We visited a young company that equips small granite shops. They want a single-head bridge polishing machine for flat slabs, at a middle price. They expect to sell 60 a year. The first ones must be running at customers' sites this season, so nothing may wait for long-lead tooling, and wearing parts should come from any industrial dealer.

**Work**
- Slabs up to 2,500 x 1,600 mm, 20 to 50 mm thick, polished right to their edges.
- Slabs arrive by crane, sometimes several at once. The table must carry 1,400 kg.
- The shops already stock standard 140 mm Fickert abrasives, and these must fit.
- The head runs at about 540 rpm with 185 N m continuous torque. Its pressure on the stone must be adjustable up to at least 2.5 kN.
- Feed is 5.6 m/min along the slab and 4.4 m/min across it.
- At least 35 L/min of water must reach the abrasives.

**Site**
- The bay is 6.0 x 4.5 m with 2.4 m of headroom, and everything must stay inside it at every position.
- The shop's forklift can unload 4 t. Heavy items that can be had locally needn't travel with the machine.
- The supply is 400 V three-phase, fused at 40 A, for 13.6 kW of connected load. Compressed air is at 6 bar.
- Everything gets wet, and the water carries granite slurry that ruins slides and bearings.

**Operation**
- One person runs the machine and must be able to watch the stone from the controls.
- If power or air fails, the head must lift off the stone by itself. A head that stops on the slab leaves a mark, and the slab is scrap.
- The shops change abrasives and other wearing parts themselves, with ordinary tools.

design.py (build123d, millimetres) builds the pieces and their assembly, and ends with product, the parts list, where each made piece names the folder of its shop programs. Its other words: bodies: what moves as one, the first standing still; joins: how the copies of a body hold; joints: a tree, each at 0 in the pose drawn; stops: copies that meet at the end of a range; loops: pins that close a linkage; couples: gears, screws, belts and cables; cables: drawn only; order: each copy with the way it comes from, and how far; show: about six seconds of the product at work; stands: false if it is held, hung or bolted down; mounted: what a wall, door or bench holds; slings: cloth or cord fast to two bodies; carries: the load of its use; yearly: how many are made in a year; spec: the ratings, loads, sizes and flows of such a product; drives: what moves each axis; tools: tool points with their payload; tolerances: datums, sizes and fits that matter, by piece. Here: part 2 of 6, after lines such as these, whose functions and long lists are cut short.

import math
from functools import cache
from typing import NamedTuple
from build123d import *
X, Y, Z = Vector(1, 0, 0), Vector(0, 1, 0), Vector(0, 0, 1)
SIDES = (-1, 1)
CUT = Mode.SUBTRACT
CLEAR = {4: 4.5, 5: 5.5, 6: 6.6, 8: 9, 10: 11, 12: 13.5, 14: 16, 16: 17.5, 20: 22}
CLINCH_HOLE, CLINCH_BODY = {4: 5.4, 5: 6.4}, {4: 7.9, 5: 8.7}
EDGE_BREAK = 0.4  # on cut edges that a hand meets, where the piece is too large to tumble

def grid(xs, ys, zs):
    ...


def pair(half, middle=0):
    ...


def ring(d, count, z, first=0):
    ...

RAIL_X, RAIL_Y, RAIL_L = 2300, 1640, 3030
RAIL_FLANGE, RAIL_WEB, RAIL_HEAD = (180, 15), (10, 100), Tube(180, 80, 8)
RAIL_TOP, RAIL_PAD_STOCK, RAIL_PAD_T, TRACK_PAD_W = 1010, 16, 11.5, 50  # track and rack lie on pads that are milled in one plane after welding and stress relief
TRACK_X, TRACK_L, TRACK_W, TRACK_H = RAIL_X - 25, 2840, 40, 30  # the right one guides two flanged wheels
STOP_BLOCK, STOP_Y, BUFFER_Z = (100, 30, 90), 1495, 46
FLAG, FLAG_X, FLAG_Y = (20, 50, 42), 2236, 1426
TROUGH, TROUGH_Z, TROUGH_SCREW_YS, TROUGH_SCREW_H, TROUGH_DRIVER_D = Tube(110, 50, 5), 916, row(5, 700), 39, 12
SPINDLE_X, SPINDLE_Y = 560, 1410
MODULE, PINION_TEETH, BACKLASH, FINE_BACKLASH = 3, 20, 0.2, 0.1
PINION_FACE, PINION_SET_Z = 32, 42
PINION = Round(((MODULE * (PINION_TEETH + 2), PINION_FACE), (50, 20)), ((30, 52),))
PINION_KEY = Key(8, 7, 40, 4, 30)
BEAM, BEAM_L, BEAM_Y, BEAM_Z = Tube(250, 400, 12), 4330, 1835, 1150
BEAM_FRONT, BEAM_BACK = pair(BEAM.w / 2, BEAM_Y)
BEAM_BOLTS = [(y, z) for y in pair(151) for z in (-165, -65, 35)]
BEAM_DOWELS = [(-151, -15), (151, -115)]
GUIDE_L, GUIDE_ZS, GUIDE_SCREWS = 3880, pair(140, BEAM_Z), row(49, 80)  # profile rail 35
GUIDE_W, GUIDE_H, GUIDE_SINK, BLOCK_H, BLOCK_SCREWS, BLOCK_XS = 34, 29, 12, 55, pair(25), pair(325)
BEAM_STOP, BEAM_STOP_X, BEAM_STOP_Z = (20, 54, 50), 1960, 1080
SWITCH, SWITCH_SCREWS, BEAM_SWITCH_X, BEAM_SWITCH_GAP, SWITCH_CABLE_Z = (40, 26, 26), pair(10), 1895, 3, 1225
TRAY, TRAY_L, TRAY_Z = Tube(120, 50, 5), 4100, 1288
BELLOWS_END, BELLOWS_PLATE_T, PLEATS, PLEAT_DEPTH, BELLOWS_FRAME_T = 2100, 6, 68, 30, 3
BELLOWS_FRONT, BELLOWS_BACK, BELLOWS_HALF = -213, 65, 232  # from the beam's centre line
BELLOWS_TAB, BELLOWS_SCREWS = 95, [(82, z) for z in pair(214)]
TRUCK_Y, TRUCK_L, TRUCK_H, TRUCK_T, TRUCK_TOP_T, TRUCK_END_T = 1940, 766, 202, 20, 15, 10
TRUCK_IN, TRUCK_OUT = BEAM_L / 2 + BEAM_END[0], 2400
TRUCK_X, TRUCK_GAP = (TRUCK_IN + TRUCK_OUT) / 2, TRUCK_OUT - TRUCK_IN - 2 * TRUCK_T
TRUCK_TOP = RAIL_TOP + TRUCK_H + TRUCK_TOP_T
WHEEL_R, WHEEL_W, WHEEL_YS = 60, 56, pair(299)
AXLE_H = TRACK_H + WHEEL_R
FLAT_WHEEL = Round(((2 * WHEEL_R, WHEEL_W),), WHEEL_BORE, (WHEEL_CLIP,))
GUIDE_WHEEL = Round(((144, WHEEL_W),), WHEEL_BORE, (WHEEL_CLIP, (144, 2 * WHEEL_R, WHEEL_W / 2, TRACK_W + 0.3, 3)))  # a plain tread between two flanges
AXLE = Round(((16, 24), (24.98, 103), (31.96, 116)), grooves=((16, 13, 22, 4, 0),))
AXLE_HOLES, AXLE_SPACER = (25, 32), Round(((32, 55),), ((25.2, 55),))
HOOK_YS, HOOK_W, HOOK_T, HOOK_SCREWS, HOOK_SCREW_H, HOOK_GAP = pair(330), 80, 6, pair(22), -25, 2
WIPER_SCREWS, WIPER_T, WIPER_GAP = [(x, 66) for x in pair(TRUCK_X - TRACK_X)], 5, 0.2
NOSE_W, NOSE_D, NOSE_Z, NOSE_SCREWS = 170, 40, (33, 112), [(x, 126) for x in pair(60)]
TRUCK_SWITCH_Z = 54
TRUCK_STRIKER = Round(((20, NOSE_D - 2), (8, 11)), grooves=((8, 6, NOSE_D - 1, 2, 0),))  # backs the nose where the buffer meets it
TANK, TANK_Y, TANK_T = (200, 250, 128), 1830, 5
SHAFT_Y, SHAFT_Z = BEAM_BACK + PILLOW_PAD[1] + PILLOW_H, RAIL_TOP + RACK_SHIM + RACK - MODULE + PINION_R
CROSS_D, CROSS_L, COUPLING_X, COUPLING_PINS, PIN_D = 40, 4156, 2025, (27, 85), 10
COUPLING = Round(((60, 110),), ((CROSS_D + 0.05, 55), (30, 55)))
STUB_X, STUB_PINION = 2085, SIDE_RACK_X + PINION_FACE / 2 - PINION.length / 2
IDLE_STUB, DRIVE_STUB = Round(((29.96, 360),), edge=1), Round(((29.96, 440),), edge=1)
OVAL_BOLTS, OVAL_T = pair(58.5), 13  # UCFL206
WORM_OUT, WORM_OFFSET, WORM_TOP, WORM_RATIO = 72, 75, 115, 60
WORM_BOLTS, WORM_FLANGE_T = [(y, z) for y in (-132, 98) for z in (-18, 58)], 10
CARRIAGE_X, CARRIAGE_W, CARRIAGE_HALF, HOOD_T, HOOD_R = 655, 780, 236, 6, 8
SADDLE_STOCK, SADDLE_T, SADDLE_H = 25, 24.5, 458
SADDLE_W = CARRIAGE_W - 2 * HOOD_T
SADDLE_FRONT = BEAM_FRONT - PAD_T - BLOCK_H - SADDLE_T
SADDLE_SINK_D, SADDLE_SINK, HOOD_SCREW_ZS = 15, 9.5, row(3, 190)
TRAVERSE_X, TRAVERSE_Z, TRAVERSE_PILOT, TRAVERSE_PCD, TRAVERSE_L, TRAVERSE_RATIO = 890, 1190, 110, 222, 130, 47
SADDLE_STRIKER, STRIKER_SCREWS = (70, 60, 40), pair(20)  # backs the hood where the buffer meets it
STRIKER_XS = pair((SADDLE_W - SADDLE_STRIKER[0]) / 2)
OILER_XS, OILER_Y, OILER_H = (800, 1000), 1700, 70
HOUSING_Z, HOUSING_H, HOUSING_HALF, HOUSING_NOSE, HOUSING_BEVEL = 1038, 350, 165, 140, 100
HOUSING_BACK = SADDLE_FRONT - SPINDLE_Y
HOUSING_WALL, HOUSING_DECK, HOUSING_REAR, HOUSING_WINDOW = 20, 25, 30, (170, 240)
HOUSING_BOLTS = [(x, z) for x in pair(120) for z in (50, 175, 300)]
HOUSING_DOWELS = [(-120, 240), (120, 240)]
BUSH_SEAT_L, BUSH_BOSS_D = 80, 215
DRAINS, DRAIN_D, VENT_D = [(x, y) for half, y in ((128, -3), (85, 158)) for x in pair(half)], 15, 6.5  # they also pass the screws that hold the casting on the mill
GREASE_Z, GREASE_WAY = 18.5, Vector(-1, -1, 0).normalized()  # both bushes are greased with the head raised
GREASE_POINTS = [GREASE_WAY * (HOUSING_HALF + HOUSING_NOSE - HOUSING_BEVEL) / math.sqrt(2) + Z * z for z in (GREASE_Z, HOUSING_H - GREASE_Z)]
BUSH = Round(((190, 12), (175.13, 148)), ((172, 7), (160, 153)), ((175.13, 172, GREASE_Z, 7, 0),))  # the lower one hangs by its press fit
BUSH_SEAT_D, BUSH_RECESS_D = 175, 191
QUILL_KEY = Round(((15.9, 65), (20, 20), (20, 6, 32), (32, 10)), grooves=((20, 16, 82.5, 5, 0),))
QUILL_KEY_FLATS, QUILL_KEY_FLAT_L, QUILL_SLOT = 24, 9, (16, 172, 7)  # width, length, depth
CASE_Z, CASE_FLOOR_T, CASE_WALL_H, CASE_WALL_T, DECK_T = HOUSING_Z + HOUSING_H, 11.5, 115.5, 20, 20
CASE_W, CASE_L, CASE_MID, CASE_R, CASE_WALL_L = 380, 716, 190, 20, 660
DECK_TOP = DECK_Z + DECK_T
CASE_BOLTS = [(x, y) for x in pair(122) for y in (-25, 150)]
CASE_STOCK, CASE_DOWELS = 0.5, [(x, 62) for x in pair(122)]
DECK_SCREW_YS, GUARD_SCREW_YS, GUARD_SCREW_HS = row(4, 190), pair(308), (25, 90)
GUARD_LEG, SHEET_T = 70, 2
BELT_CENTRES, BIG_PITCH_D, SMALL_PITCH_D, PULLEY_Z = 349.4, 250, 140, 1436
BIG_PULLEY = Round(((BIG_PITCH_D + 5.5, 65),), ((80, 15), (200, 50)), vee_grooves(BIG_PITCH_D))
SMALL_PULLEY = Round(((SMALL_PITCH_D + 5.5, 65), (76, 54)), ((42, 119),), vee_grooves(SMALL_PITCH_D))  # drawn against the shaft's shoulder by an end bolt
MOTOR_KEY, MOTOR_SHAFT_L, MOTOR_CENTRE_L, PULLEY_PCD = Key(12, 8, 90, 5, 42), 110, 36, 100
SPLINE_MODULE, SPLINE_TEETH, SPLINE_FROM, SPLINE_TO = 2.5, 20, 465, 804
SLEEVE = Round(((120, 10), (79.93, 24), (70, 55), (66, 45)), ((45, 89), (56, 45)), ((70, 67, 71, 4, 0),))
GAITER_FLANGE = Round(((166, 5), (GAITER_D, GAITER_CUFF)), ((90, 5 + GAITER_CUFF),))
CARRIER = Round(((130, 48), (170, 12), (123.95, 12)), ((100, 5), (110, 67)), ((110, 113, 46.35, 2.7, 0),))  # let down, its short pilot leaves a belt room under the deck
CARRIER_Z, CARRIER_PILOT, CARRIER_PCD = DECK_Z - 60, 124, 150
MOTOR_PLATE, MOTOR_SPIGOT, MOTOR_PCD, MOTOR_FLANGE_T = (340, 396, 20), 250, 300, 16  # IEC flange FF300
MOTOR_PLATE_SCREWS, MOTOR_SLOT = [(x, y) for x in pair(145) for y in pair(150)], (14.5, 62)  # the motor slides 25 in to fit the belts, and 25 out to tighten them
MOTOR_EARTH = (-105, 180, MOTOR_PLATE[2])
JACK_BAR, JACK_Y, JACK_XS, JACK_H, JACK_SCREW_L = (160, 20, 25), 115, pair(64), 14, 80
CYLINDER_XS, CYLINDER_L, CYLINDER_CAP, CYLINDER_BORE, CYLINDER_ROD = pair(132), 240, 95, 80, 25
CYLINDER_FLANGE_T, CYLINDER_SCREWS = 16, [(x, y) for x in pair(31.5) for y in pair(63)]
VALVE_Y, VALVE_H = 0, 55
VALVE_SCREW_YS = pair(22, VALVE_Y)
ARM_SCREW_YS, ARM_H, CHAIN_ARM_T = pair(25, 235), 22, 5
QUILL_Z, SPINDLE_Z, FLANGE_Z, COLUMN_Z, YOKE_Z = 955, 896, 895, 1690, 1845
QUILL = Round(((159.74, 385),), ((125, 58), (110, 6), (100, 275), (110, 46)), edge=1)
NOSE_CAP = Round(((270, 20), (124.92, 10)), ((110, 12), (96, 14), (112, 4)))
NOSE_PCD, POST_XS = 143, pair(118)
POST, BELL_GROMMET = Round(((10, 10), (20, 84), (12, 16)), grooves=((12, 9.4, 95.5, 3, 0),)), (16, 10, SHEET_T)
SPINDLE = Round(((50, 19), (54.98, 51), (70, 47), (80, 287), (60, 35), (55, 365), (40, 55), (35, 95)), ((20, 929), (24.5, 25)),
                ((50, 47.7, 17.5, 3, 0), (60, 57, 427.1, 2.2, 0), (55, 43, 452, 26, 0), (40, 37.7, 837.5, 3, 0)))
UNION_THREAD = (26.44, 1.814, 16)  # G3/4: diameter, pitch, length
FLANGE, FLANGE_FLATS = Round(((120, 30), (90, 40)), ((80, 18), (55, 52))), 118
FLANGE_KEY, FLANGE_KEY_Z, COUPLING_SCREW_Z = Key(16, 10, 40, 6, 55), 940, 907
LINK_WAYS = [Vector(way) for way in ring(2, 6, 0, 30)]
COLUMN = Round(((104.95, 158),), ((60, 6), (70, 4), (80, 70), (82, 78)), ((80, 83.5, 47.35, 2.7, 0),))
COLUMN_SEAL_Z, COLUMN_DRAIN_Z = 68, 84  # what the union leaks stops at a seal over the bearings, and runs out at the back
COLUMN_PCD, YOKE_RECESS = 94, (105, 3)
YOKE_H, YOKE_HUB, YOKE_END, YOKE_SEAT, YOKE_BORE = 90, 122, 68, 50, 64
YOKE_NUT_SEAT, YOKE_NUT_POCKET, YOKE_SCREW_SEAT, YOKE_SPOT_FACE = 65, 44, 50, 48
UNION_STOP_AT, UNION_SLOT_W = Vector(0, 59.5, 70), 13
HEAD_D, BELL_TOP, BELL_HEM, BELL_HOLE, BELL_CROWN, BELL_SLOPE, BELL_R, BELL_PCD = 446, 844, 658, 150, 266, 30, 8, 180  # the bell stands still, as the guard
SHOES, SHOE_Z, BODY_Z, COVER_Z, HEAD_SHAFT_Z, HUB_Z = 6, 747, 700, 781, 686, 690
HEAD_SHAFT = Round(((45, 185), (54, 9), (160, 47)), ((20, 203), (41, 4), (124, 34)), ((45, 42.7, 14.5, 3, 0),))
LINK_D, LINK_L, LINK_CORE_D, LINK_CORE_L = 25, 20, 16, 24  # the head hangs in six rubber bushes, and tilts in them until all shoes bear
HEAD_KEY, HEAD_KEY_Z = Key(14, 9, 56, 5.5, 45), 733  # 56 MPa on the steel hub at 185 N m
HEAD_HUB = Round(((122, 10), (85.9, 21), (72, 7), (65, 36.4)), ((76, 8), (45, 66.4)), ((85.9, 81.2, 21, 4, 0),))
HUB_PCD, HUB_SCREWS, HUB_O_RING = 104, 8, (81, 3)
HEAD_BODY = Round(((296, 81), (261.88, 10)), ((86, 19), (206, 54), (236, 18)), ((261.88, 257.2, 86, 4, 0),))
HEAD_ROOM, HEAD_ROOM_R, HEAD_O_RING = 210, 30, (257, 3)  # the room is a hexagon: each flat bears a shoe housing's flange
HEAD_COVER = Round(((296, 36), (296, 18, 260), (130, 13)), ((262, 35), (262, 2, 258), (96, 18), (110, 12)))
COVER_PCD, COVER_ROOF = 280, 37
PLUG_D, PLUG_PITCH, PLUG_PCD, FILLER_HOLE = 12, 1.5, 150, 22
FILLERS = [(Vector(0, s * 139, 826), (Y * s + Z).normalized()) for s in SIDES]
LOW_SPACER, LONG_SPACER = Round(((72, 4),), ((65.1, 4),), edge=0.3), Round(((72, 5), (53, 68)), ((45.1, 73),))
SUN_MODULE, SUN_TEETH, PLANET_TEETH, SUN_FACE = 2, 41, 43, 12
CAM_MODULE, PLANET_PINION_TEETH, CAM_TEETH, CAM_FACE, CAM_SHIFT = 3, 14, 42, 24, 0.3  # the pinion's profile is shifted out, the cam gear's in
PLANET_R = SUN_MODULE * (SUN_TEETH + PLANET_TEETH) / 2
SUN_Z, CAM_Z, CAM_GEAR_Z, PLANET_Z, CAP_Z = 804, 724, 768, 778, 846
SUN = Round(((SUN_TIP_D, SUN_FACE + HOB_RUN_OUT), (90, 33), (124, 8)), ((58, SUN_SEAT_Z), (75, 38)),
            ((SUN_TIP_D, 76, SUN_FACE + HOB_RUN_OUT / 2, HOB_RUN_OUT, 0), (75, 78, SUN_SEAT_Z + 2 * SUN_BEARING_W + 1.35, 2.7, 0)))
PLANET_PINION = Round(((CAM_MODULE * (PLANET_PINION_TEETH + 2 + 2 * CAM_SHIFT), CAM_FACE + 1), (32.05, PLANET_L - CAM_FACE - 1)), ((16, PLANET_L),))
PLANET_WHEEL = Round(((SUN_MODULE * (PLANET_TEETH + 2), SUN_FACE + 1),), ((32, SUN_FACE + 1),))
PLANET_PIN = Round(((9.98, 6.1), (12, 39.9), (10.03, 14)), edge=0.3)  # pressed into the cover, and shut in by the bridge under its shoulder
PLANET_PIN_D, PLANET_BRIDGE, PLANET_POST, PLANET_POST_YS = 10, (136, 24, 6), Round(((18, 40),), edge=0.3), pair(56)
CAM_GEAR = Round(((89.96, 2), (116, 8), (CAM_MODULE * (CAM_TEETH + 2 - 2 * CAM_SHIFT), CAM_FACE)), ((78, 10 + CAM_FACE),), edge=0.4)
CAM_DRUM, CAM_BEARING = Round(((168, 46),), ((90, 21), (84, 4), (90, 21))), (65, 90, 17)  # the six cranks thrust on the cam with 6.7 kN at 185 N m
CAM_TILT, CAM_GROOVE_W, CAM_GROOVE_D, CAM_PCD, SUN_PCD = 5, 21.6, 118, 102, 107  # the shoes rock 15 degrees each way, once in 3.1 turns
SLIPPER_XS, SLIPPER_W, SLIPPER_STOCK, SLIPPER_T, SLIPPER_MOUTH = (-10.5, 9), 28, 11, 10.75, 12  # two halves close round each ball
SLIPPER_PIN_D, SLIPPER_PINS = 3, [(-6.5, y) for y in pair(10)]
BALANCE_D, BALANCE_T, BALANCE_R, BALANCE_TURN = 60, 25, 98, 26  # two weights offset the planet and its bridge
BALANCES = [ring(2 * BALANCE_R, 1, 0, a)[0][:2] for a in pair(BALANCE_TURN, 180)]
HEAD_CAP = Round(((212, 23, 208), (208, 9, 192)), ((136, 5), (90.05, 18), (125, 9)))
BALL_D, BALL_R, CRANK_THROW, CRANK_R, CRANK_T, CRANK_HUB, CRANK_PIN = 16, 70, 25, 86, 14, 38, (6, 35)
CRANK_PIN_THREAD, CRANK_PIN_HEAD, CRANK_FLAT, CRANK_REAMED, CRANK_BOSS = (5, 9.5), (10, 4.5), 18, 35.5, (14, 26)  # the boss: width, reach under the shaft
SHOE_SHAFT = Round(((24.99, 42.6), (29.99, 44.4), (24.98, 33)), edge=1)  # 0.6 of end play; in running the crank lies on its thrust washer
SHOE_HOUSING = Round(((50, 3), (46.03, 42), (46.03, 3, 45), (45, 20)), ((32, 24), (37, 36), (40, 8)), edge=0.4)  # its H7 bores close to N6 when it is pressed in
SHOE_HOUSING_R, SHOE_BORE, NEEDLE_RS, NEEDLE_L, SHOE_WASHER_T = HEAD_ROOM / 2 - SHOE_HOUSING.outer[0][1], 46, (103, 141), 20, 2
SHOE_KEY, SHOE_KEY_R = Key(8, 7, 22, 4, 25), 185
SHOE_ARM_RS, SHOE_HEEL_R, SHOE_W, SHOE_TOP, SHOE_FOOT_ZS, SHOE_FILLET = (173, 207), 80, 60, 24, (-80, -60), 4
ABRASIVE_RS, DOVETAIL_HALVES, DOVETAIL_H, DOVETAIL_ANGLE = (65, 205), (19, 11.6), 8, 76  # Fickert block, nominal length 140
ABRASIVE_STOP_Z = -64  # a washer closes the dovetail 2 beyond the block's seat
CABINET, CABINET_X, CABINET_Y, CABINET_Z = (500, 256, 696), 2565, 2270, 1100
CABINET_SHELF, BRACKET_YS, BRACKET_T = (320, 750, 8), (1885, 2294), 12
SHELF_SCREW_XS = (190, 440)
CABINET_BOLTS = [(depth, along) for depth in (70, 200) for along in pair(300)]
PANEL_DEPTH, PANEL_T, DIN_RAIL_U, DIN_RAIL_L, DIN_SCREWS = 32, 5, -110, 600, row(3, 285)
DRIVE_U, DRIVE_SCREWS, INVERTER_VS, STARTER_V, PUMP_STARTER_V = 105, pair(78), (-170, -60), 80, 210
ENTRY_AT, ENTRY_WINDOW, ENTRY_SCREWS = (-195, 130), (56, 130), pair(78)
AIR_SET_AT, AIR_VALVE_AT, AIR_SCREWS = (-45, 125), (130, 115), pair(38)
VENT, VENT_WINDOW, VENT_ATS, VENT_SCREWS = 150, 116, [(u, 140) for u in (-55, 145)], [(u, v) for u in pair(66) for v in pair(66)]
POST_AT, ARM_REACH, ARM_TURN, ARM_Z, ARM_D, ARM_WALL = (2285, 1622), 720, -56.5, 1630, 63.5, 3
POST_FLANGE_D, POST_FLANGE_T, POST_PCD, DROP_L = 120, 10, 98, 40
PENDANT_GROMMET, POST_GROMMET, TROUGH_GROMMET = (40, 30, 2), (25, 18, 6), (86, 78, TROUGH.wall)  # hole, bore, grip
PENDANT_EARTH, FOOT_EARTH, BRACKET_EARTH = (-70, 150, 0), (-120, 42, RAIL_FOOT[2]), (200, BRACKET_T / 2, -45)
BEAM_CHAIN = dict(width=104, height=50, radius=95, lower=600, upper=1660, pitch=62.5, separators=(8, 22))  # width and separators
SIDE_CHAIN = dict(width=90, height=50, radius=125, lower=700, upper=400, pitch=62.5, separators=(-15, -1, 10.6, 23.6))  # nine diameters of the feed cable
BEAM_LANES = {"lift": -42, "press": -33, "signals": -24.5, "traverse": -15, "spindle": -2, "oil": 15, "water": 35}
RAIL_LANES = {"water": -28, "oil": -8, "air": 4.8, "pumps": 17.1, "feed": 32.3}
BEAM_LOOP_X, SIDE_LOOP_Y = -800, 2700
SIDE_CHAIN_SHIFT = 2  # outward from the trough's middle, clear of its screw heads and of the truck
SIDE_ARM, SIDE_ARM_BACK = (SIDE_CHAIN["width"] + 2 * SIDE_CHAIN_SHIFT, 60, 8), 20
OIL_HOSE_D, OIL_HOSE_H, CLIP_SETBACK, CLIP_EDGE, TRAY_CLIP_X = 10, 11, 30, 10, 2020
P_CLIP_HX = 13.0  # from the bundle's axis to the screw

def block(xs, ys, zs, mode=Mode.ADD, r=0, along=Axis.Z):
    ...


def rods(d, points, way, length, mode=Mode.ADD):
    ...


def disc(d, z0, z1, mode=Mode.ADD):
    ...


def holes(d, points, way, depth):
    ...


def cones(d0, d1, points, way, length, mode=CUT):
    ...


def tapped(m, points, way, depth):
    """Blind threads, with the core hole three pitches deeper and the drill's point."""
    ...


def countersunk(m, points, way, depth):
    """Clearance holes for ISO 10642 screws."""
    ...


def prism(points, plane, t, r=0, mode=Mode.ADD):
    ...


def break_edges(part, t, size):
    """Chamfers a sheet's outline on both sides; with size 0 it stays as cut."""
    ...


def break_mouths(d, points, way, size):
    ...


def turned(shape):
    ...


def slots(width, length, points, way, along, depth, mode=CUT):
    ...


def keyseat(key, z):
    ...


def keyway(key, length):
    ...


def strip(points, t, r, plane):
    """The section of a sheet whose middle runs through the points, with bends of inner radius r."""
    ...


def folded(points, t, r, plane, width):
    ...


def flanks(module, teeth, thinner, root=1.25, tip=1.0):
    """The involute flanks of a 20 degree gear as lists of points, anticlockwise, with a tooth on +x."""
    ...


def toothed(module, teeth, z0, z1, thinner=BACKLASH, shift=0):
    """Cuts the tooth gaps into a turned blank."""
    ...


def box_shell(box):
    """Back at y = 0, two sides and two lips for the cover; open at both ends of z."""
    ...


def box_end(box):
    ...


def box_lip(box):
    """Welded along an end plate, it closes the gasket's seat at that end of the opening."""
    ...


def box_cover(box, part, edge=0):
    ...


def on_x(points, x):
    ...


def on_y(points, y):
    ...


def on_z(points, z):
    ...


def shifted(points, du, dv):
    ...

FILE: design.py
def make_bellows_plate(edge=EDGE_BREAK):
    with BuildPart() as part:
        xs = pair(BELLOWS_PLATE_T / 2)
        block(xs, (BELLOWS_FRONT, BELLOWS_TAB), pair(BELLOWS_HALF), r=5, along=Axis.X)
        block(xs, (BELLOWS_FRONT + PLEAT_DEPTH + 5, BELLOWS_TAB), pair(BEAM.h / 2), CUT)
        break_edges(part, BELLOWS_PLATE_T, edge)
        holes(5, on_x(BELLOWS_SCREWS, xs[0]), X, BELLOWS_PLATE_T)
    return part.part


# ======== Trucks

SHAFT_IN_TRUCK = (SHAFT_Y - TRUCK_Y, SHAFT_Z - RAIL_TOP)
BEAM_IN_TRUCK = (BEAM_Y - TRUCK_Y, BEAM_Z - RAIL_TOP)


def truck_side(part, edge, bottom, axle_d, shaft_hole, tapped_holes):
    x = -TRUCK_T / 2
    block((x, -x), pair(TRUCK_L / 2), (bottom, TRUCK_H))
    break_edges(part, TRUCK_T, edge)
    holes(axle_d, grid([x], WHEEL_YS, [AXLE_H]), X, TRUCK_T)
    holes(shaft_hole, on_x([SHAFT_IN_TRUCK], x), X, TRUCK_T)
    for m, points in tapped_holes.items():
        holes(m, on_x(points, x), X, TRUCK_T)


def make_truck_inner_plate(edge=EDGE_BREAK):
    with BuildPart() as part:
        truck_side(part, edge, -60, AXLE_HOLES[0], 40, {16: shifted(BEAM_BOLTS, *BEAM_IN_TRUCK), 14: shifted([(0, z) for z in OVAL_BOLTS], *SHAFT_IN_TRUCK),
                                                        8: [(y + dy, HOOK_SCREW_H) for y in HOOK_YS for dy in HOOK_SCREWS]})
        holes(PIN_D, on_x(shifted(BEAM_DOWELS, *BEAM_IN_TRUCK), -TRUCK_T / 2), X, TRUCK_T)
    return part.part


def make_truck_idle_plate(edge=EDGE_BREAK):
    with BuildPart() as part:
        truck_side(part, edge, 8, AXLE_HOLES[1], 68, {14: shifted([(y, 0) for y in OVAL_BOLTS], *SHAFT_IN_TRUCK)})
    return part.part


def make_truck_drive_plate(edge=EDGE_BREAK):
    with BuildPart() as part:
        truck_side(part, edge, 8, AXLE_HOLES[1], 68, {10: shifted(WORM_BOLTS, *SHAFT_IN_TRUCK)})
    return part.part


def make_left_truck_top(edge=EDGE_BREAK):
    with BuildPart() as part:
        block(pair(TRUCK_GAP / 2 + TRUCK_T), pair(TRUCK_L / 2), (0, TRUCK_TOP_T), r=3)
        break_edges(part, TRUCK_TOP_T, edge)
    return part.part


def make_right_truck_top(edge=EDGE_BREAK):
    with BuildPart() as part:
        add(make_left_truck_top(edge))
        post = (POST_AT[0] - TRUCK_X, POST_AT[1] - TRUCK_Y)
        holes(8, on_z(shifted(ring(POST_PCD, 4, 0, 45), *post), 0), Z, TRUCK_TOP_T)
    return part.part


def make_truck_end_plate():
    with BuildPart() as part:
        block(pair(TRUCK_GAP / 2), (0, TRUCK_END_T), (35, TRUCK_H))
        switches = [(x, TRUCK_SWITCH_Z + z) for x in pair(TRUCK_X - FLAG_X) for z in SWITCH_SCREWS]
        holes(5, on_y(NOSE_SCREWS + WIPER_SCREWS + switches, 0), Y, TRUCK_END_T)
        holes(8, grid(pair(TRUCK_X - TRACK_X), [0], [BUFFER_Z]), Y, TRUCK_END_T)
    return part.part


def make_truck_striker():
    with BuildPart() as part:
        turned(TRUCK_STRIKER)
        holes(6, [(0, -10, 14)], Y, 20)  # for a tommy bar
    return part.part


def make_truck_nose():
    with BuildPart() as part:
        near, far = -SHEET_T / 2, SHEET_T / 2 - NOSE_D
        folded([(near, NOSE_Z[1] + 26), (near, NOSE_Z[1]), (far, NOSE_Z[1]), (far, NOSE_Z[0])], SHEET_T, SHEET_T, Plane.YZ, NOSE_W)
        holes(CLEAR[5], on_y(NOSE_SCREWS, 0), -Y, SHEET_T)
    return part.part


def make_flat_wiper():
    with BuildPart() as part:
        block((-30, TRUCK_X - TRACK_X + 24), pair(WIPER_T / 2), (TRACK_H + WIPER_GAP, 76), r=2, along=Axis.Y)
        holes(CLEAR[5], on_y(WIPER_SCREWS, -WIPER_T / 2), Y, WIPER_T)
        holes(TRUCK_STRIKER.outer[0][0] + 1, [(TRUCK_X - TRACK_X, -WIPER_T / 2, BUFFER_Z)], Y, WIPER_T)
    return part.part


def make_lift_hook():
    with BuildPart() as part:
        under = -RAIL_PAD_T - RAIL_HEAD.h - HOOK_GAP - HOOK_T / 2  # runs clear under the rail's head, and only keeps the bridge from derailing
        folded([(-HOOK_T / 2, -10), (-HOOK_T / 2, under), (48, under)], HOOK_T, HOOD_R, Plane.XZ, HOOK_W)
        holes(CLEAR[8], grid([0], HOOK_SCREWS, [HOOK_SCREW_H]), -X, HOOK_T)
    return part.part


def make_flat_wheel():
    with BuildPart() as part:
        turned(FLAT_WHEEL)
    return part.part


def make_guide_wheel():
    with BuildPart() as part:
        turned(GUIDE_WHEEL)
    return part.part


def make_wheel_axle():
    with BuildPart() as part:
        turned(AXLE)
    return part.part


def make_axle_spacer():
    with BuildPart() as part:
        turned(AXLE_SPACER)
    return part.part


def make_oil_tank():
    with BuildPart() as part:
        x, top = (TANK[0] - TANK_T) / 2, TANK[2] - TANK_T / 2
        folded([(-x, 0), (-x, top), (x, top), (x, 0)], TANK_T, TANK_T, Plane.XZ, TANK[1])
        disc(60, TANK[2] - TANK_T, TANK[2], CUT)
        holes(5, ring(164, 2, TANK[2], 90), -Z, TANK_T)
    return part.part


def make_oil_tank_end():
    with BuildPart() as part:
        block(pair(TANK[0] / 2), pair(TANK_T / 2), (0, TANK[2]))
        fillet(part.edges().filter_by(Axis.Y).group_by(Axis.Z)[-1], 2 * TANK_T)
    return part.part


# ======== Cross shaft

def make_cross_shaft():
    with BuildPart() as part:
        rods(CROSS_D, [(-CROSS_L / 2, 0, 0)], X, CROSS_L)
        holes(PIN_D, grid(pair(COUPLING_X + COUPLING_PINS[0]), [-CROSS_D / 2], [0]), Y, CROSS_D)
    return part.part


def make_shaft_coupling():
    with BuildPart() as part:
        turned(COUPLING)
        holes(PIN_D, grid([-30], [0], COUPLING_PINS), X, 60)
    return part.part


def stub(shape, key_xs):
    turned(shape)
    holes(PIN_D, [(-15, 0, COUPLING_X + COUPLING_PINS[1] - STUB_X)], X, 30)
    for x in key_xs:
        keyseat(PINION_KEY, x - STUB_X)


def make_idle_stub_shaft():
    with BuildPart() as part:
        stub(IDLE_STUB, [STUB_PINION])
    return part.part


def make_drive_stub_shaft():
    with BuildPart() as part:
        stub(DRIVE_STUB, [STUB_PINION, TRUCK_OUT + WORM_OUT])
    return part.part


def make_pinion():
    with BuildPart() as part:
        turned(PINION)
        toothed(MODULE, PINION_TEETH, 0, PINION_FACE)
        keyway(PINION_KEY, PINION.length)
        holes(8, [(0, 0, PINION_SET_Z)], -X, 30)
    return part.part


# ======== Carriage: x from its middle, y from the saddle's front, z from the beam's centre line

BLOCK_HOLES = [(x + dx, z - BEAM_Z + dz) for x in BLOCK_XS for z in GUIDE_ZS for dx in BLOCK_SCREWS for dz in BLOCK_SCREWS]
HOUSING_ON_SADDLE = (SPINDLE_X - CARRIAGE_X, HOUSING_Z - BEAM_Z)
TRAVERSE_ON_SADDLE = (TRAVERSE_X - CARRIAGE_X, TRAVERSE_Z - BEAM_Z)


def make_saddle(edge=EDGE_BREAK):
    with BuildPart() as part:
        block(pair(SADDLE_W / 2), (0, SADDLE_T), pair(SADDLE_H / 2), r=12, along=Axis.Y)
        holes(TRAVERSE_PILOT, on_y([TRAVERSE_ON_SADDLE], 0), Y, SADDLE_T)
        break_edges(part, SADDLE_T, edge)
        holes(CLEAR[8], on_y(BLOCK_HOLES, 0), Y, SADDLE_T)
        holes(SADDLE_SINK_D, on_y(BLOCK_HOLES, 0), Y, SADDLE_SINK)
        break_mouths(SADDLE_SINK_D, on_y(BLOCK_HOLES, 0), Y, edge)
        holes(CLEAR[16], on_y(shifted(HOUSING_BOLTS, *HOUSING_ON_SADDLE), 0), Y, SADDLE_T)
        holes(PIN_D, on_y(shifted(HOUSING_DOWELS, *HOUSING_ON_SADDLE), 0), Y, SADDLE_T)
        holes(12, on_y(shifted(ring(TRAVERSE_PCD, 4, 0, 30), *TRAVERSE_ON_SADDLE), 0), Y, SADDLE_T)
        for s in SIDES:
            tapped(6, grid([s * SADDLE_W / 2], [12], HOOD_SCREW_ZS), X * -s, 13)
        countersunk(12, grid([x + dx for x in STRIKER_XS for dx in STRIKER_SCREWS], [0], [BEAM_STOP_Z - BEAM_Z]), Y, SADDLE_T)
    return part.part


def make_saddle_striker():
    with BuildPart() as part:
        block(pair(SADDLE_STRIKER[0] / 2), (0, SADDLE_STRIKER[1]), pair(SADDLE_STRIKER[2] / 2))
        tapped(12, grid(STRIKER_SCREWS, [0], [0]), Y, 24)
    return part.part


def make_carriage_hood(edge=EDGE_BREAK):
    with BuildPart() as part:
        x, top, beam = (CARRIAGE_W - HOOD_T) / 2, CARRIAGE_HALF - HOOD_T / 2, BEAM_Y - SADDLE_FRONT
        back, front, half = beam + BELLOWS_TAB, beam + BELLOWS_FRONT + PLEAT_DEPTH, BEAM.h / 2 + 4
        folded([(-x, -CARRIAGE_HALF), (-x, top), (x, top), (x, -CARRIAGE_HALF)], HOOD_T, HOOD_R, Plane.XZ.offset(-back / 2), back)
        tip, (low, high) = BEAM_FRONT - 8 - SADDLE_FRONT, pair(SADDLE_STRIKER[2] / 2, BEAM_STOP_Z - BEAM_Z)
        tongue = [(front, low), (tip, low), (tip, high), (front, high)]  # meets the buffer
        prism([(back, -half), (front, -half), *tongue, (front, half), (back, half)], Plane.YZ.offset(-CARRIAGE_W / 2), CARRIAGE_W, mode=CUT)
        break_edges(part, HOOD_T, edge)
        for s in SIDES:
            countersunk(6, grid([s * CARRIAGE_W / 2], [12], HOOD_SCREW_ZS), X * -s, HOOD_T)
            holes(5, on_x(shifted(BELLOWS_SCREWS, beam, 0), s * CARRIAGE_W / 2), X * -s, HOOD_T)
        holes(10, grid([x - CARRIAGE_X for x in OILER_XS], [OILER_Y - SADDLE_FRONT], [CARRIAGE_HALF]), -Z, HOOD_T)
    return part.part


def housing_plan(back, ridge=0):
    """The housing from above. The mould parts at x = 0, so the front, and a back with a ridge, lean away from there."""
    half = [(HOUSING_HALF - HOUSING_BEVEL, -HOUSING_NOSE), (HOUSING_HALF, HOUSING_BEVEL - HOUSING_NOSE), (HOUSING_HALF, back)]
    with BuildSketch() as plan:
        Polygon((0, -HOUSING_NOSE - 1.3), *half, *[(0, back + ridge)] * bool(ridge), *[(-x, y) for x, y in half[::-1]], align=None)
        fillet(plan.vertices().filter_by(lambda v: v.Y < 0 and abs(v.X) > 1), 15)
    return plan.sketch


def housing_room():
    """The cored hollow between the two bosses, with its window in the back."""
    x, nose, rear = HOUSING_HALF - HOUSING_WALL, HOUSING_WALL - HOUSING_NOSE, HOUSING_BACK - HOUSING_REAR
    half = [(x - 88, nose), (x, nose + 88), (x, rear)]
    with BuildPart() as room:
        prism(half + [(-x, y) for x, y in half[::-1]], Plane.XY.offset(HOUSING_DECK), HOUSING_H - 2 * HOUSING_DECK, r=12)
        disc(BUSH_BOSS_D, 0, BUSH_SEAT_L, CUT)
        disc(BUSH_BOSS_D, HOUSING_H - BUSH_SEAT_L, HOUSING_H, CUT)
        levels = room.edges().group_by(Axis.Z)
        fillet(levels[0] + levels[-1], 5)
        block(pair(HOUSING_WINDOW[0] / 2), (rear - 10, HOUSING_BACK + 50), pair(HOUSING_WINDOW[1] / 2, HOUSING_H / 2), r=30, along=Axis.Y)
    return room.part


def make_spindle_housing():
    with BuildPart() as part:
        extrude(housing_plan(HOUSING_BACK), amount=HOUSING_H)
        add(housing_room(), mode=CUT)
        disc(BUSH_SEAT_D, 0, HOUSING_H, CUT)
        holes(BUSH_RECESS_D, [(0, 0, 0), (0, 0, HOUSING_H - BUSH.outer[0][1])], Z, BUSH.outer[0][1])
        holes(16, on_y(HOUSING_BOLTS, HOUSING_BACK), -Y, HOUSING_REAR)
        holes(PIN_D, on_y(HOUSING_DOWELS, HOUSING_BACK), -Y, HOUSING_REAR)
        holes(16, on_z(CASE_BOLTS, HOUSING_H), -Z, HOUSING_DECK)
        holes(PIN_D, on_z(CASE_DOWELS, HOUSING_H), -Z, HOUSING_DECK)
        holes(VENT_D, on_z(CASE_BOLTS, 0) + on_z(DRAINS, HOUSING_H - HOUSING_DECK), Z, HOUSING_DECK)
        holes(DRAIN_D, on_z(DRAINS, 0), Z, HOUSING_DECK)
        tapped(8, GREASE_POINTS, -GREASE_WAY, 8)
        holes(6, GREASE_POINTS, -GREASE_WAY, 62)
        holes(20, [(-HOUSING_HALF, 0, HOUSING_H / 2)], X, HOUSING_WALL)
        cones(34, 20, [(-HOUSING_HALF - 1, 0, HOUSING_H / 2)], X, 7)
    return part.part


def make_quill_bush():
    with BuildPart() as part:
        turned(BUSH)
        for way in ring(2, 4, 0):
            holes(5, [(0, 0, GREASE_Z)], way, BUSH_SEAT_D)
    return part.part


def make_quill_key():
    with BuildPart() as part:
        turned(QUILL_KEY)
        for s in SIDES:
            block(pair(20), (s * QUILL_KEY_FLATS / 2, s * 20), (QUILL_KEY.length - QUILL_KEY_FLAT_L, QUILL_KEY.length), CUT)
    return part.part


# ======== Belt case

def case_plate(t):
    block(pair(CASE_W / 2), pair(CASE_L / 2, CASE_MID), (0, t), r=CASE_R + 1)


def make_case_floor():
    with BuildPart() as part:
        case_plate(CASE_FLOOR_T)
        disc(176, 0, CASE_FLOOR_T, CUT)
        holes(CLEAR[16], on_z(CASE_BOLTS, 0), Z, CASE_FLOOR_T)
        holes(PIN_D, on_z(CASE_DOWELS, 0), Z, CASE_FLOOR_T)
    return part.part

def make_case_wall():
    with BuildPart() as part:
        x = -CASE_WALL_T / 2
        block((x, -x), pair(CASE_WALL_L / 2), (0, CASE_WALL_H))
        tapped(8, grid([0], DECK_SCREW_YS, [CASE_WALL_H]), -Z, 14)
        holes(PIN_D, [(0, -CASE_MID, CASE_WALL_H)], -Z, 24)
        cones(PIN_D, 0, [(0, -CASE_MID, CASE_WALL_H - 24)], -Z, 0.3 * PIN_D)
        holes(5, grid([x], GUARD_SCREW_YS, GUARD_SCREW_HS) + grid([x], VALVE_SCREW_YS, [VALVE_H]), X, CASE_WALL_T)
        holes(8, grid([x], ARM_SCREW_YS, [ARM_H]), X, CASE_WALL_T)
    return part.part


def make_case_deck(edge=EDGE_BREAK):
    with BuildPart() as part:
        case_plate(DECK_T)
        break_edges(part, DECK_T, edge)
        disc(CARRIER_PILOT, 0, DECK_T, CUT)
        slots(160, 200, [(0, BELT_CENTRES, 0)], Z, Y, DECK_T)
        holes(CLEAR[8], ring(CARRIER_PCD, 4, 0) + grid(pair((CASE_W - CASE_WALL_T) / 2), [y + CASE_MID for y in DECK_SCREW_YS], [0]), Z, DECK_T)
        holes(10, on_z([p for x in CYLINDER_XS for p in shifted(CYLINDER_SCREWS, x, 0)], 0), Z, DECK_T)
        holes(12, on_z(shifted(MOTOR_PLATE_SCREWS, 0, BELT_CENTRES), 0), Z, DECK_T)
        holes(PIN_D, grid(pair((CASE_W - CASE_WALL_T) / 2), [0], [0]), Z, DECK_T)
    return part.part


def make_belt_guard(edge=EDGE_BREAK):
    with BuildPart() as part:
        x, y, high = (CASE_W + SHEET_T) / 2, -SHEET_T / 2 - 0.5, DECK_TOP - CASE_Z - 8
        folded([(-x, GUARD_LEG), (-x, y), (x, y), (x, GUARD_LEG)], SHEET_T, CASE_R, Plane.XY.offset(high / 2), high)
        break_edges(part, SHEET_T, edge)
        holes(CLEAR[6], grid([-CASE_W], [CASE_L / 2 + GUARD_SCREW_YS[0]], [CASE_FLOOR_T + h for h in GUARD_SCREW_HS]), X, 2 * CASE_W)
    return part.part


def make_motor_plate(edge=EDGE_BREAK):
    with BuildPart() as part:
        w, length, t = MOTOR_PLATE
        block(pair(w / 2), pair(length / 2), (0, t), r=15)
        break_edges(part, t, edge)
        disc(MOTOR_SPIGOT, 0, t, CUT)
        holes(16, ring(MOTOR_PCD, 4, 0, 45), Z, t)
        holes(8, [MOTOR_EARTH], -Z, t)
        slots(*MOTOR_SLOT, on_z(MOTOR_PLATE_SCREWS, 0), Z, Y, t)
    return part.part


def make_jack_bar():
    with BuildPart() as part:
        block(pair(JACK_BAR[0] / 2), pair(JACK_BAR[1] / 2), (0, JACK_BAR[2]))
        holes(8, grid(JACK_XS, [-JACK_BAR[1] / 2], [JACK_H]), Y, JACK_BAR[1])
    return part.part


def make_pulley_carrier():
    with BuildPart() as part:
        turned(CARRIER)
        holes(8, ring(CARRIER_PCD, 4, 0), Z, CARRIER.length)
    return part.part


def make_gaiter_flange():
    with BuildPart() as part:
        turned(GAITER_FLANGE)
        holes(CLEAR[8], ring(CARRIER_PCD, 4, 0), Z, GAITER_FLANGE.length)
    return part.part


def spline_bore():
    return [p for flank in flanks(SPLINE_MODULE, SPLINE_TEETH, 0, root=0.9, tip=1.15) for p in flank]


def make_spline_sleeve():
    with BuildPart() as part:
        turned(SLEEVE)
        prism(spline_bore(), Plane.XY, SLEEVE.length, mode=CUT)
        holes(CLEAR[8], ring(PULLEY_PCD, 4, 0), Z, SLEEVE.outer[0][1])
    return part.part


def make_spindle_pulley():
    with BuildPart() as part:
        turned(BIG_PULLEY)
        holes(8, ring(PULLEY_PCD, 4, 0), Z, BIG_PULLEY.inner[0][1])
    return part.part


def make_motor_pulley():
    with BuildPart() as part:
        turned(SMALL_PULLEY)
        keyway(MOTOR_KEY, SMALL_PULLEY.length)
    return part.part


CHAIN_Y = BEAM_BACK + TRAY.w / 2
CHAIN_Z = TRAY_Z + TRAY.wall + BEAM_CHAIN["height"] / 2 + BEAM_CHAIN["radius"]
CHAIN_END = Vector(BEAM_LOOP_X + BEAM_CHAIN["upper"] + 12, CHAIN_Y, CHAIN_Z + BEAM_CHAIN["radius"] - BEAM_CHAIN["height"] / 2)
CHAIN_ARM_AT = Vector(SPINDLE_X + CASE_W / 2, SPINDLE_Y + CASE_MID, CASE_Z + CASE_FLOOR_T)


def make_chain_arm():
    with BuildPart() as part:
        end, t = CHAIN_END - CHAIN_ARM_AT, CHAIN_ARM_T
        y0, y1 = ARM_SCREW_YS[0] - 20, end.Y + BEAM_CHAIN["width"] / 2 + 3
        folded([(t / 2, 5), (t / 2, end.Z - t / 2), (end.X + CLIP_SETBACK + CLIP_EDGE, end.Z - t / 2)], t, 6, Plane.XZ.offset(-(y0 + y1) / 2), y1 - y0)
        block((0, 20), (ARM_SCREW_YS[1] + 20, y1), (0, end.Z), CUT)
        holes(CLEAR[8], grid([0], ARM_SCREW_YS, [ARM_H]), X, t)
        holes(5, grid([end.X], pair(BEAM_CHAIN["width"] / 2 - 7, end.Y), [end.Z]), -Z, t)
        holes(5, [end + (CLIP_SETBACK, BEAM_LANES["oil"] + P_CLIP_HX, 0)], -Z, t)
    return part.part


# ======== Quill and spindle

QUILL_SLOT_Z = HOUSING_Z + HOUSING_H / 2 - QUILL_Z
QUILL_SLOT_FLOOR = 80 - QUILL_SLOT[2]


def make_quill():
    with BuildPart() as part:
        turned(QUILL)
        slots(*QUILL_SLOT[:2], [(QUILL_SLOT_FLOOR, 0, QUILL_SLOT_Z)], X, Z, 10)
        tapped(8, ring(NOSE_PCD, 6, 0, 30), Z, 14)
    return part.part


def make_nose_cap():
    with BuildPart() as part:
        turned(NOSE_CAP)
        holes(CLEAR[8], ring(NOSE_PCD, 6, 0, 30), Z, 20)
        holes(12, grid(POST_XS, [0], [0]), Z, 20)
    return part.part


def make_torque_post():
    with BuildPart() as part:
        turned(POST)
        holes(6, [(0, -10, 70)], Y, 20)  # for a tommy bar
    return part.part


def make_spindle():
    with BuildPart() as part:
        turned(SPINDLE)
        toothed(SPLINE_MODULE, SPLINE_TEETH, SPLINE_FROM, SPLINE_TO, FINE_BACKLASH)
        keyseat(FLANGE_KEY, FLANGE_KEY_Z - SPINDLE_Z)
        disc(UNION_THREAD[0], SPINDLE.length - UNION_THREAD[2] - 3, SPINDLE.length, CUT)
    return part.part


def make_drive_flange():
    with BuildPart() as part:
        turned(FLANGE)
        keyway(FLANGE_KEY, FLANGE.length)
        with PolarLocations(FLANGE_FLATS / 2, len(LINK_WAYS), 30):
            Box(5, 30, FLANGE.outer[0][1], align=(Align.MIN, Align.CENTER, Align.MIN), mode=CUT)
        for way in LINK_WAYS:
            holes(10, [way * FLANGE_FLATS / 2 + Z * (COUPLING_SCREW_Z - FLANGE_Z)], -way, 23)
    return part.part


def make_thrust_column():
    with BuildPart() as part:
        turned(COLUMN)
        tapped(6, ring(COLUMN_PCD, 4, COLUMN.length, 45), -Z, 15)
        holes(8, [(0, 0, COLUMN_DRAIN_Z)], Y, COLUMN.outer[0][0])
    return part.part


def yoke_body(top, bottom, seat):
    """The cast shape, drafted from the top face down: a diamond plan that a cove joins to the hub."""
    draft, reach = math.tan(math.radians(2)), CYLINDER_XS[1]
    with BuildPart() as body:
        for z in (top, bottom):
            big, small = (d / 2 - (YOKE_H - z) * draft for d in (YOKE_HUB, YOKE_END))
            u = (big - small) / reach
            v = math.sqrt(1 - u * u)
            with BuildSketch(Plane.XY.offset(z)):
                with BuildLine():
                    for s in SIDES:
                        ThreePointArc((-big * u, s * big * v), (0, s * big), (big * u, s * big * v))
                        ThreePointArc((s * (reach + small * u), small * v), (s * (reach + small), 0), (s * (reach + small * u), -small * v))
                        for t in SIDES:
                            Line((s * big * u, t * big * v), (s * (reach + small * u), t * small * v))
                make_face()
        loft(ruled=True)
        with BuildSketch(Plane.XZ):
            with BuildLine():
                Polyline((98, seat), (170, seat), (170, bottom), (56 + bottom * draft, bottom), (56.4, 10))
                RadiusArc((56.4, 10), (98, seat), 42)
            make_face()
        revolve(axis=Axis.Z, mode=CUT)
    return body.part


def make_yoke(edge=EDGE_BREAK):
    with BuildPart() as part:
        add(yoke_body(YOKE_H, 0, YOKE_SEAT - 2))
        disc(YOKE_BORE, 0, YOKE_H, CUT)
        disc(YOKE_RECESS[0], 0, YOKE_RECESS[1], CUT)
        holes(YOKE_SPOT_FACE, grid(CYLINDER_XS, [0], [0]), Z, YOKE_SEAT)
        holes(21, grid(CYLINDER_XS, [0], [0]), Z, YOKE_H)  # ISO 273 fine, so that the rod's shoulder bears
        holes(YOKE_NUT_POCKET, grid(CYLINDER_XS, [0], [YOKE_NUT_SEAT]), Z, YOKE_H)
        holes(CLEAR[6], ring(COLUMN_PCD, 4, 0, 45), Z, YOKE_H)
        holes(11, ring(COLUMN_PCD, 4, YOKE_SCREW_SEAT, 45), Z, YOKE_H)
        holes(10, [UNION_STOP_AT], -Y, UNION_STOP_AT.Y)
        cones(26.4, 10, [UNION_STOP_AT + Y * 2], -Y, 8.2)
        if edge:
            faces = part.faces().sort_by(Axis.Z)
            chamfer(faces[0].outer_wire().edges() + faces[-1].edges(), edge)
    return part.part


# ======== Head

def make_head_shaft():
    with BuildPart() as part:
        turned(HEAD_SHAFT)
        keyseat(HEAD_KEY, HEAD_KEY_Z - HEAD_SHAFT_Z)
        for way in LINK_WAYS:
            holes(LINK_D, [Z * (COUPLING_SCREW_Z - HEAD_SHAFT_Z)], way, HEAD_SHAFT.outer[-1][0])
    return part.part


def make_head_hub():
    with BuildPart() as part:
        turned(HEAD_HUB)
        keyway(HEAD_KEY, HEAD_HUB.length)
        countersunk(6, ring(HUB_PCD, HUB_SCREWS, 0), Z, HEAD_HUB.outer[0][1])
    return part.part


def make_head_body():
    with BuildPart() as part:
        turned(HEAD_BODY)
        floor = HEAD_BODY.inner[0][1]
        prism([p[:2] for p in ring(HEAD_ROOM / math.cos(math.pi / SHOES), SHOES, 0, 30)], Plane.XY.offset(floor), HEAD_BODY.length, r=HEAD_ROOM_R, mode=CUT)
        tapped(6, ring(HUB_PCD, HUB_SCREWS, 0), Z, 12)
        holes(PLUG_D, ring(PLUG_PCD, 2, 0, 90), Z, floor)  # oil drains
        for way in ring(2, SHOES, 0):
            holes(SHOE_BORE, [Vector(way) * 100 + Z * (SHOE_Z - BODY_Z)], Vector(way), 50)
        holes(CLEAR[8], ring(COVER_PCD, SHOES, 0, 30), Z, COVER_Z - BODY_Z)
    return part.part


def make_head_cover():
    with BuildPart() as part:
        turned(HEAD_COVER)
        tapped(8, ring(COVER_PCD, SHOES, 0, 30), Z, 22)
        holes(PLANET_PIN_D, [(PLANET_R, 0, 0)], Z, HEAD_COVER.length)
        holes(8, grid([PLANET_R], PLANET_POST_YS, [0]), Z, HEAD_COVER.length)
        holes(10, on_z(BALANCES, 0), Z, HEAD_COVER.length)
        for at, way in FILLERS:
            holes(PLUG_D, [at - Z * COVER_Z + way], -way, 20)
    return part.part


def make_balance_weight():
    with BuildPart() as part:
        disc(BALANCE_D, 0, BALANCE_T)
        disc(CLEAR[10], 0, BALANCE_T, CUT)
    return part.part


BELL_DROP = (HEAD_D - SHEET_T - BELL_CROWN) / 2 * math.tan(math.radians(BELL_SLOPE))
BELL_LINE = [(BELL_HOLE / 2, SHEET_T / 2), (BELL_CROWN / 2, SHEET_T / 2), ((HEAD_D - SHEET_T) / 2, SHEET_T / 2 - BELL_DROP), ((HEAD_D - SHEET_T) / 2, BELL_HEM - BELL_TOP)]


def make_head_bell():
    with BuildPart() as part:
        revolve(strip(BELL_LINE, SHEET_T, BELL_R, Plane.XZ), axis=Axis.Z)
        holes(CLEAR[6], ring(BELL_PCD, 6, 0, 30), Z, SHEET_T)
        holes(BELL_GROMMET[0], grid(POST_XS, [0], [0]), Z, SHEET_T)
        at, way = FILLERS[1]
        holes(FILLER_HOLE, [at - Z * BELL_TOP], way, 40)
    return part.part


def make_head_cap():
    with BuildPart() as part:
        turned(HEAD_CAP)
        holes(6, ring(SUN_PCD, 4, 0, 45), Z, HEAD_CAP.length)
        tapped(6, ring(BELL_PCD, 6, 0, 30), Z, 17)
    return part.part


def make_sun_sleeve():
    with BuildPart() as part:
        turned(SUN)
        toothed(SUN_MODULE, SUN_TEETH, 0, SUN_FACE, FINE_BACKLASH)
        countersunk(6, ring(SUN_PCD, 4, SUN.length, 45), -Z, 8)
    return part.part


def make_planet_wheel():
    with BuildPart() as part:
        turned(PLANET_WHEEL)
        toothed(SUN_MODULE, PLANET_TEETH, 0, PLANET_WHEEL.length, FINE_BACKLASH)
    return part.part


def make_planet_pinion():
    with BuildPart() as part:
        turned(PLANET_PINION)
        toothed(CAM_MODULE, PLANET_PINION_TEETH, 0, PLANET_PINION.outer[0][1], FINE_BACKLASH, CAM_SHIFT)
    return part.part


def make_planet_bridge():
    with BuildPart() as part:
        length, w, t = PLANET_BRIDGE
        slots(w, length, [(0, 0, 0)], Z, Y, t, Mode.ADD)
        disc(PLANET_PIN_D, 0, t, CUT)
        holes(CLEAR[8], grid([0], PLANET_POST_YS, [0]), Z, t)
    return part.part


def make_planet_post():
    with BuildPart() as part:
        turned(PLANET_POST)
        disc(CLEAR[8], 0, PLANET_POST.length, CUT)
    return part.part


def make_planet_pin():
    with BuildPart() as part:
        turned(PLANET_PIN)
    return part.part


def make_cam_gear():
    with BuildPart() as part:
        turned(CAM_GEAR)
        toothed(CAM_MODULE, CAM_TEETH, CAM_GEAR.length - CAM_FACE, CAM_GEAR.length, FINE_BACKLASH, -CAM_SHIFT)
        countersunk(5, ring(CAM_PCD, 6, CAM_GEAR.length), -Z, CAM_GEAR.length)
    return part.part


def make_cam_drum():
    with BuildPart() as part:
        turned(CAM_DRUM)
        with BuildSketch(Plane(Pos(0, 0, SHOE_Z - CAM_Z) * Rot(0, CAM_TILT, 0))):  # the swash groove
            Circle(100)
            Circle(CAM_GROOVE_D / 2, mode=CUT)
        extrude(amount=CAM_GROOVE_W / 2, both=True, mode=CUT)
        tapped(5, ring(CAM_PCD, 6, CAM_DRUM.length), -Z, 10)
    return part.part


def make_cam_slipper():
    with BuildPart() as part:
        block(SLIPPER_XS, pair(SLIPPER_W / 2), (-SLIPPER_T, 0))
        Sphere(BALL_D / 2, mode=CUT)
        holes(SLIPPER_MOUTH, [(0, 0, 0)], X, SLIPPER_XS[1])
        holes(SLIPPER_PIN_D, on_z(SLIPPER_PINS, 0), -Z, SLIPPER_T)
    return part.part


def make_short_head_spacer():
    with BuildPart() as part:
        turned(LOW_SPACER)
    return part.part


def make_long_head_spacer():
    with BuildPart() as part:
        turned(LONG_SPACER)
    return part.part


def make_shoe_housing():
    with BuildPart() as part:
        turned(SHOE_HOUSING)
    return part.part


def make_shoe_shaft():
    with BuildPart() as part:
        turned(SHOE_SHAFT)
        keyseat(SHOE_KEY, SHOE_KEY_R - CRANK_R)
        holes(CRANK_PIN[0], [(-SHOE_KEY.shaft / 2, 0, CRANK_T / 2)], X, SHOE_KEY.shaft)
        tapped(8, [(0, 0, SHOE_SHAFT.length)], -Z, 15)
    return part.part


CRANK_PIN_AT = Vector(CRANK_T / 2, 0, CRANK_FLAT)


def make_shoe_crank():
    with BuildPart() as part:
        with BuildSketch(Plane.YZ):
            Circle(CRANK_HUB / 2)
            with Locations((CRANK_THROW / 2, 0)):
                SlotCenterToCenter(CRANK_THROW, 21)
            with Locations((0, -CRANK_BOSS[1] / 2)):
                RectangleRounded(*CRANK_BOSS, 3)
            with Locations((0, CRANK_FLAT)):
                Rectangle(CRANK_HUB, CRANK_HUB, align=(Align.CENTER, Align.MIN), mode=CUT)
        extrude(amount=CRANK_T)
        holes(SHOE_KEY.shaft, [(0, 0, 0)], X, CRANK_T)
        holes(10, [(0, CRANK_THROW, 0)], X, CRANK_T)
        holes(CRANK_PIN[0], [CRANK_PIN_AT], -Z, CRANK_REAMED)
        cones(CRANK_PIN[0], 0, [CRANK_PIN_AT - Z * CRANK_REAMED], -Z, 0.3 * CRANK_PIN[0])
        holes(CRANK_PIN_THREAD[0], [CRANK_PIN_AT], -Z, CRANK_FLAT + CRANK_BOSS[1])
    return part.part


def dovetail_half(r):
    """Half the width of the dovetail's mouth at that radius: it narrows outward, so the block wedges as the head turns."""
    (r0, r1), (w0, w1) = ABRASIVE_RS, DOVETAIL_HALVES
    return w0 + (w1 - w0) * (r - r0) / (r1 - r0)


def dovetail(rs, mode, wedged=0):
    z, flare = SHOE_FOOT_ZS[0], DOVETAIL_H / math.tan(math.radians(DOVETAIL_ANGLE))
    ends = [Face(Wire.make_polygon([(r, -w, z), (r, w, z), (r, w + flare, z + DOVETAIL_H), (r, -w - flare, z + DOVETAIL_H)]))
            for r in rs for w in [dovetail_half(r) + wedged]]
    loft(ends, ruled=True, mode=mode)


def make_shoe_arm():
    with BuildPart() as part:
        (a0, a1), (low, high) = SHOE_ARM_RS, SHOE_FOOT_ZS
        prism([(SHOE_HEEL_R, low), (a1, low), (a1, SHOE_TOP), (a0, SHOE_TOP), (a0, high), (SHOE_HEEL_R, high)], Plane.XZ.offset(-SHOE_W / 2), SHOE_W)
        fillet(part.edges().filter_by(Axis.Y).group_by(Axis.Z)[1].sort_by(Axis.X)[1], SHOE_FILLET)
        holes(SHOE_KEY.shaft, [(a0, 0, 0)], X, a1 - a0)
        block(SHOE_ARM_RS, pair(SHOE_KEY.w / 2), (0, SHOE_KEY.roof), CUT)
        dovetail((SHOE_HEEL_R - 1, a1 + 1), CUT)
        tapped(8, [(a1, 0, ABRASIVE_STOP_Z)], -X, 15)
    return part.part


# ======== Cabinet: x up, y outward from its back, z to the rear

TROUGH_X = RAIL_X + (RAIL_HEAD.w + TROUGH.w) / 2
SIDE_CHAIN_X = TROUGH_X + SIDE_CHAIN_SHIFT
SIDE_CHAIN_Z = TROUGH_Z + TROUGH.wall + SIDE_CHAIN["height"] / 2 + SIDE_CHAIN["radius"]
BRACKET_TOP = CABINET_Z - CABINET_SHELF[2]


def make_cabinet_bracket(edge=EDGE_BREAK):
    with BuildPart() as part:
        prism([(0, 0), (475, 0), (540, -100), (495, -175), (300, -175), (115, -74), (0, -74)], Plane.XZ.offset(-BRACKET_T / 2), BRACKET_T)
        break_edges(part, BRACKET_T, edge)
        holes(8, [BRACKET_EARTH], -Y, BRACKET_T)
        tapped(6, grid(SHELF_SCREW_XS, [0], [0]), -Z, 13)
    return part.part


def make_side_chain_arm():
    with BuildPart() as part:
        block(pair(SIDE_ARM[0] / 2), (SIDE_ARM_BACK - SIDE_ARM[1], SIDE_ARM_BACK), (-SIDE_ARM[2], 0))
        holes(5, grid(pair(SIDE_CHAIN["width"] / 2 - 7), [0], [0]), -Z, SIDE_ARM[2])
        holes(5, [(RAIL_LANES["oil"] + P_CLIP_HX, -CLIP_SETBACK, 0)], -Z, SIDE_ARM[2])
    return part.part


SHELF_AT = Vector(CABINET_X - 10, BRACKET_YS[0] - 12, BRACKET_TOP)


def make_cabinet_shelf(edge=EDGE_BREAK):
    with BuildPart() as part:
        block((0, CABINET_SHELF[0]), (0, CABINET_SHELF[1]), (0, CABINET_SHELF[2]), r=5)
        break_edges(part, CABINET_SHELF[2], edge)
        holes(8, on_z(shifted(CABINET_BOLTS, CABINET_X - SHELF_AT.X, CABINET_Y - SHELF_AT.Y), 0), Z, CABINET_SHELF[2])
        countersunk(6, grid([TRUCK_OUT + x - SHELF_AT.X for x in SHELF_SCREW_XS], [y - SHELF_AT.Y for y in BRACKET_YS], [CABINET_SHELF[2]]), -Z, CABINET_SHELF[2])
    return part.part


def make_cabinet_shell():
    with BuildPart() as part:
        box_shell(CABINET)
        holes(CLEAR[8], on_x(CABINET_BOLTS, -CABINET[0] / 2), X, SHEET_T)
    return part.part


def cabinet_end(part, edge):
    box_end(CABINET)
    break_edges(part, SHEET_T, edge)
    block(pair(ENTRY_WINDOW[0] / 2, ENTRY_AT[0]), pair(ENTRY_WINDOW[1] / 2, ENTRY_AT[1]), (0, SHEET_T), CUT, r=5)
    holes(CLINCH_HOLE[4], on_z(shifted([(0, v) for v in ENTRY_SCREWS], *ENTRY_AT), 0), Z, SHEET_T)


def make_cabinet_rear_end(edge=EDGE_BREAK):
    with BuildPart() as part:
        cabinet_end(part, edge)
        for u, v in VENT_ATS:
            block(pair(VENT_WINDOW / 2, u), pair(VENT_WINDOW / 2, v), (0, SHEET_T), CUT, r=5)
            holes(CLINCH_HOLE[4], on_z(shifted(VENT_SCREWS, u, v), 0), Z, SHEET_T)
    return part.part


def make_cabinet_front_end(edge=EDGE_BREAK):
    with BuildPart() as part:
        cabinet_end(part, edge)
        holes(CLINCH_HOLE[4], [(u, v + dv, 0) for u, v in (AIR_SET_AT, AIR_VALVE_AT) for dv in AIR_SCREWS], Z, SHEET_T)
    return part.part


def make_cabinet_lip():
    with BuildPart() as part:
        box_lip(CABINET)
    return part.part


def make_cabinet_cover(edge=EDGE_BREAK):
    with BuildPart() as part:
        box_cover(CABINET, part, edge)
    return part.part


def make_mounting_panel():
    with BuildPart() as part:
        y = PANEL_DEPTH - PANEL_T / 2
        folded([(-215, SHEET_T), (-215, y), (215, y), (215, SHEET_T)], PANEL_T, PANEL_T, Plane.XY, 640)
        drives = grid([DRIVE_U + u for u in DRIVE_SCREWS], [PANEL_DEPTH], (*INVERTER_VS, STARTER_V, PUMP_STARTER_V))
        holes(5, drives + grid([DIN_RAIL_U], [PANEL_DEPTH], DIN_SCREWS), -Y, PANEL_T)
    return part.part


# ======== Pendant

POST_L = ARM_Z - TRUCK_TOP - POST_FLANGE_T
BOOM_L = ARM_REACH - ARM_D
POST_CABLE_DROP = 80


def arm_tube(length, mitred=False):
    """Along z; the mitre passes through the axis at the top, with its long side at -x."""
    disc(ARM_D, 0, length + ARM_D * mitred)
    disc(ARM_D - 2 * ARM_WALL, 0, length + ARM_D, CUT)
    if mitred:
        split(bisect_by=Plane(origin=(0, 0, length), z_dir=X + Z), keep=Keep.BOTTOM)


def make_post_flange():
    with BuildPart() as part:
        disc(POST_FLANGE_D, 0, POST_FLANGE_T)
        holes(CLEAR[8], ring(POST_PCD, 4, 0, 45), Z, POST_FLANGE_T)
    return part.part


def make_pendant_post():
    with BuildPart() as part:
        arm_tube(POST_L, mitred=True)
        holes(POST_GROMMET[0], [(0, 0, POST_L - POST_CABLE_DROP)], -X, ARM_D)
    return part.part


def make_pendant_boom():
    with BuildPart() as part:
        arm_tube(BOOM_L, mitred=True)
    return part.part


def make_pendant_drop():
    with BuildPart() as part:
        arm_tube(DROP_L)
    return part.part
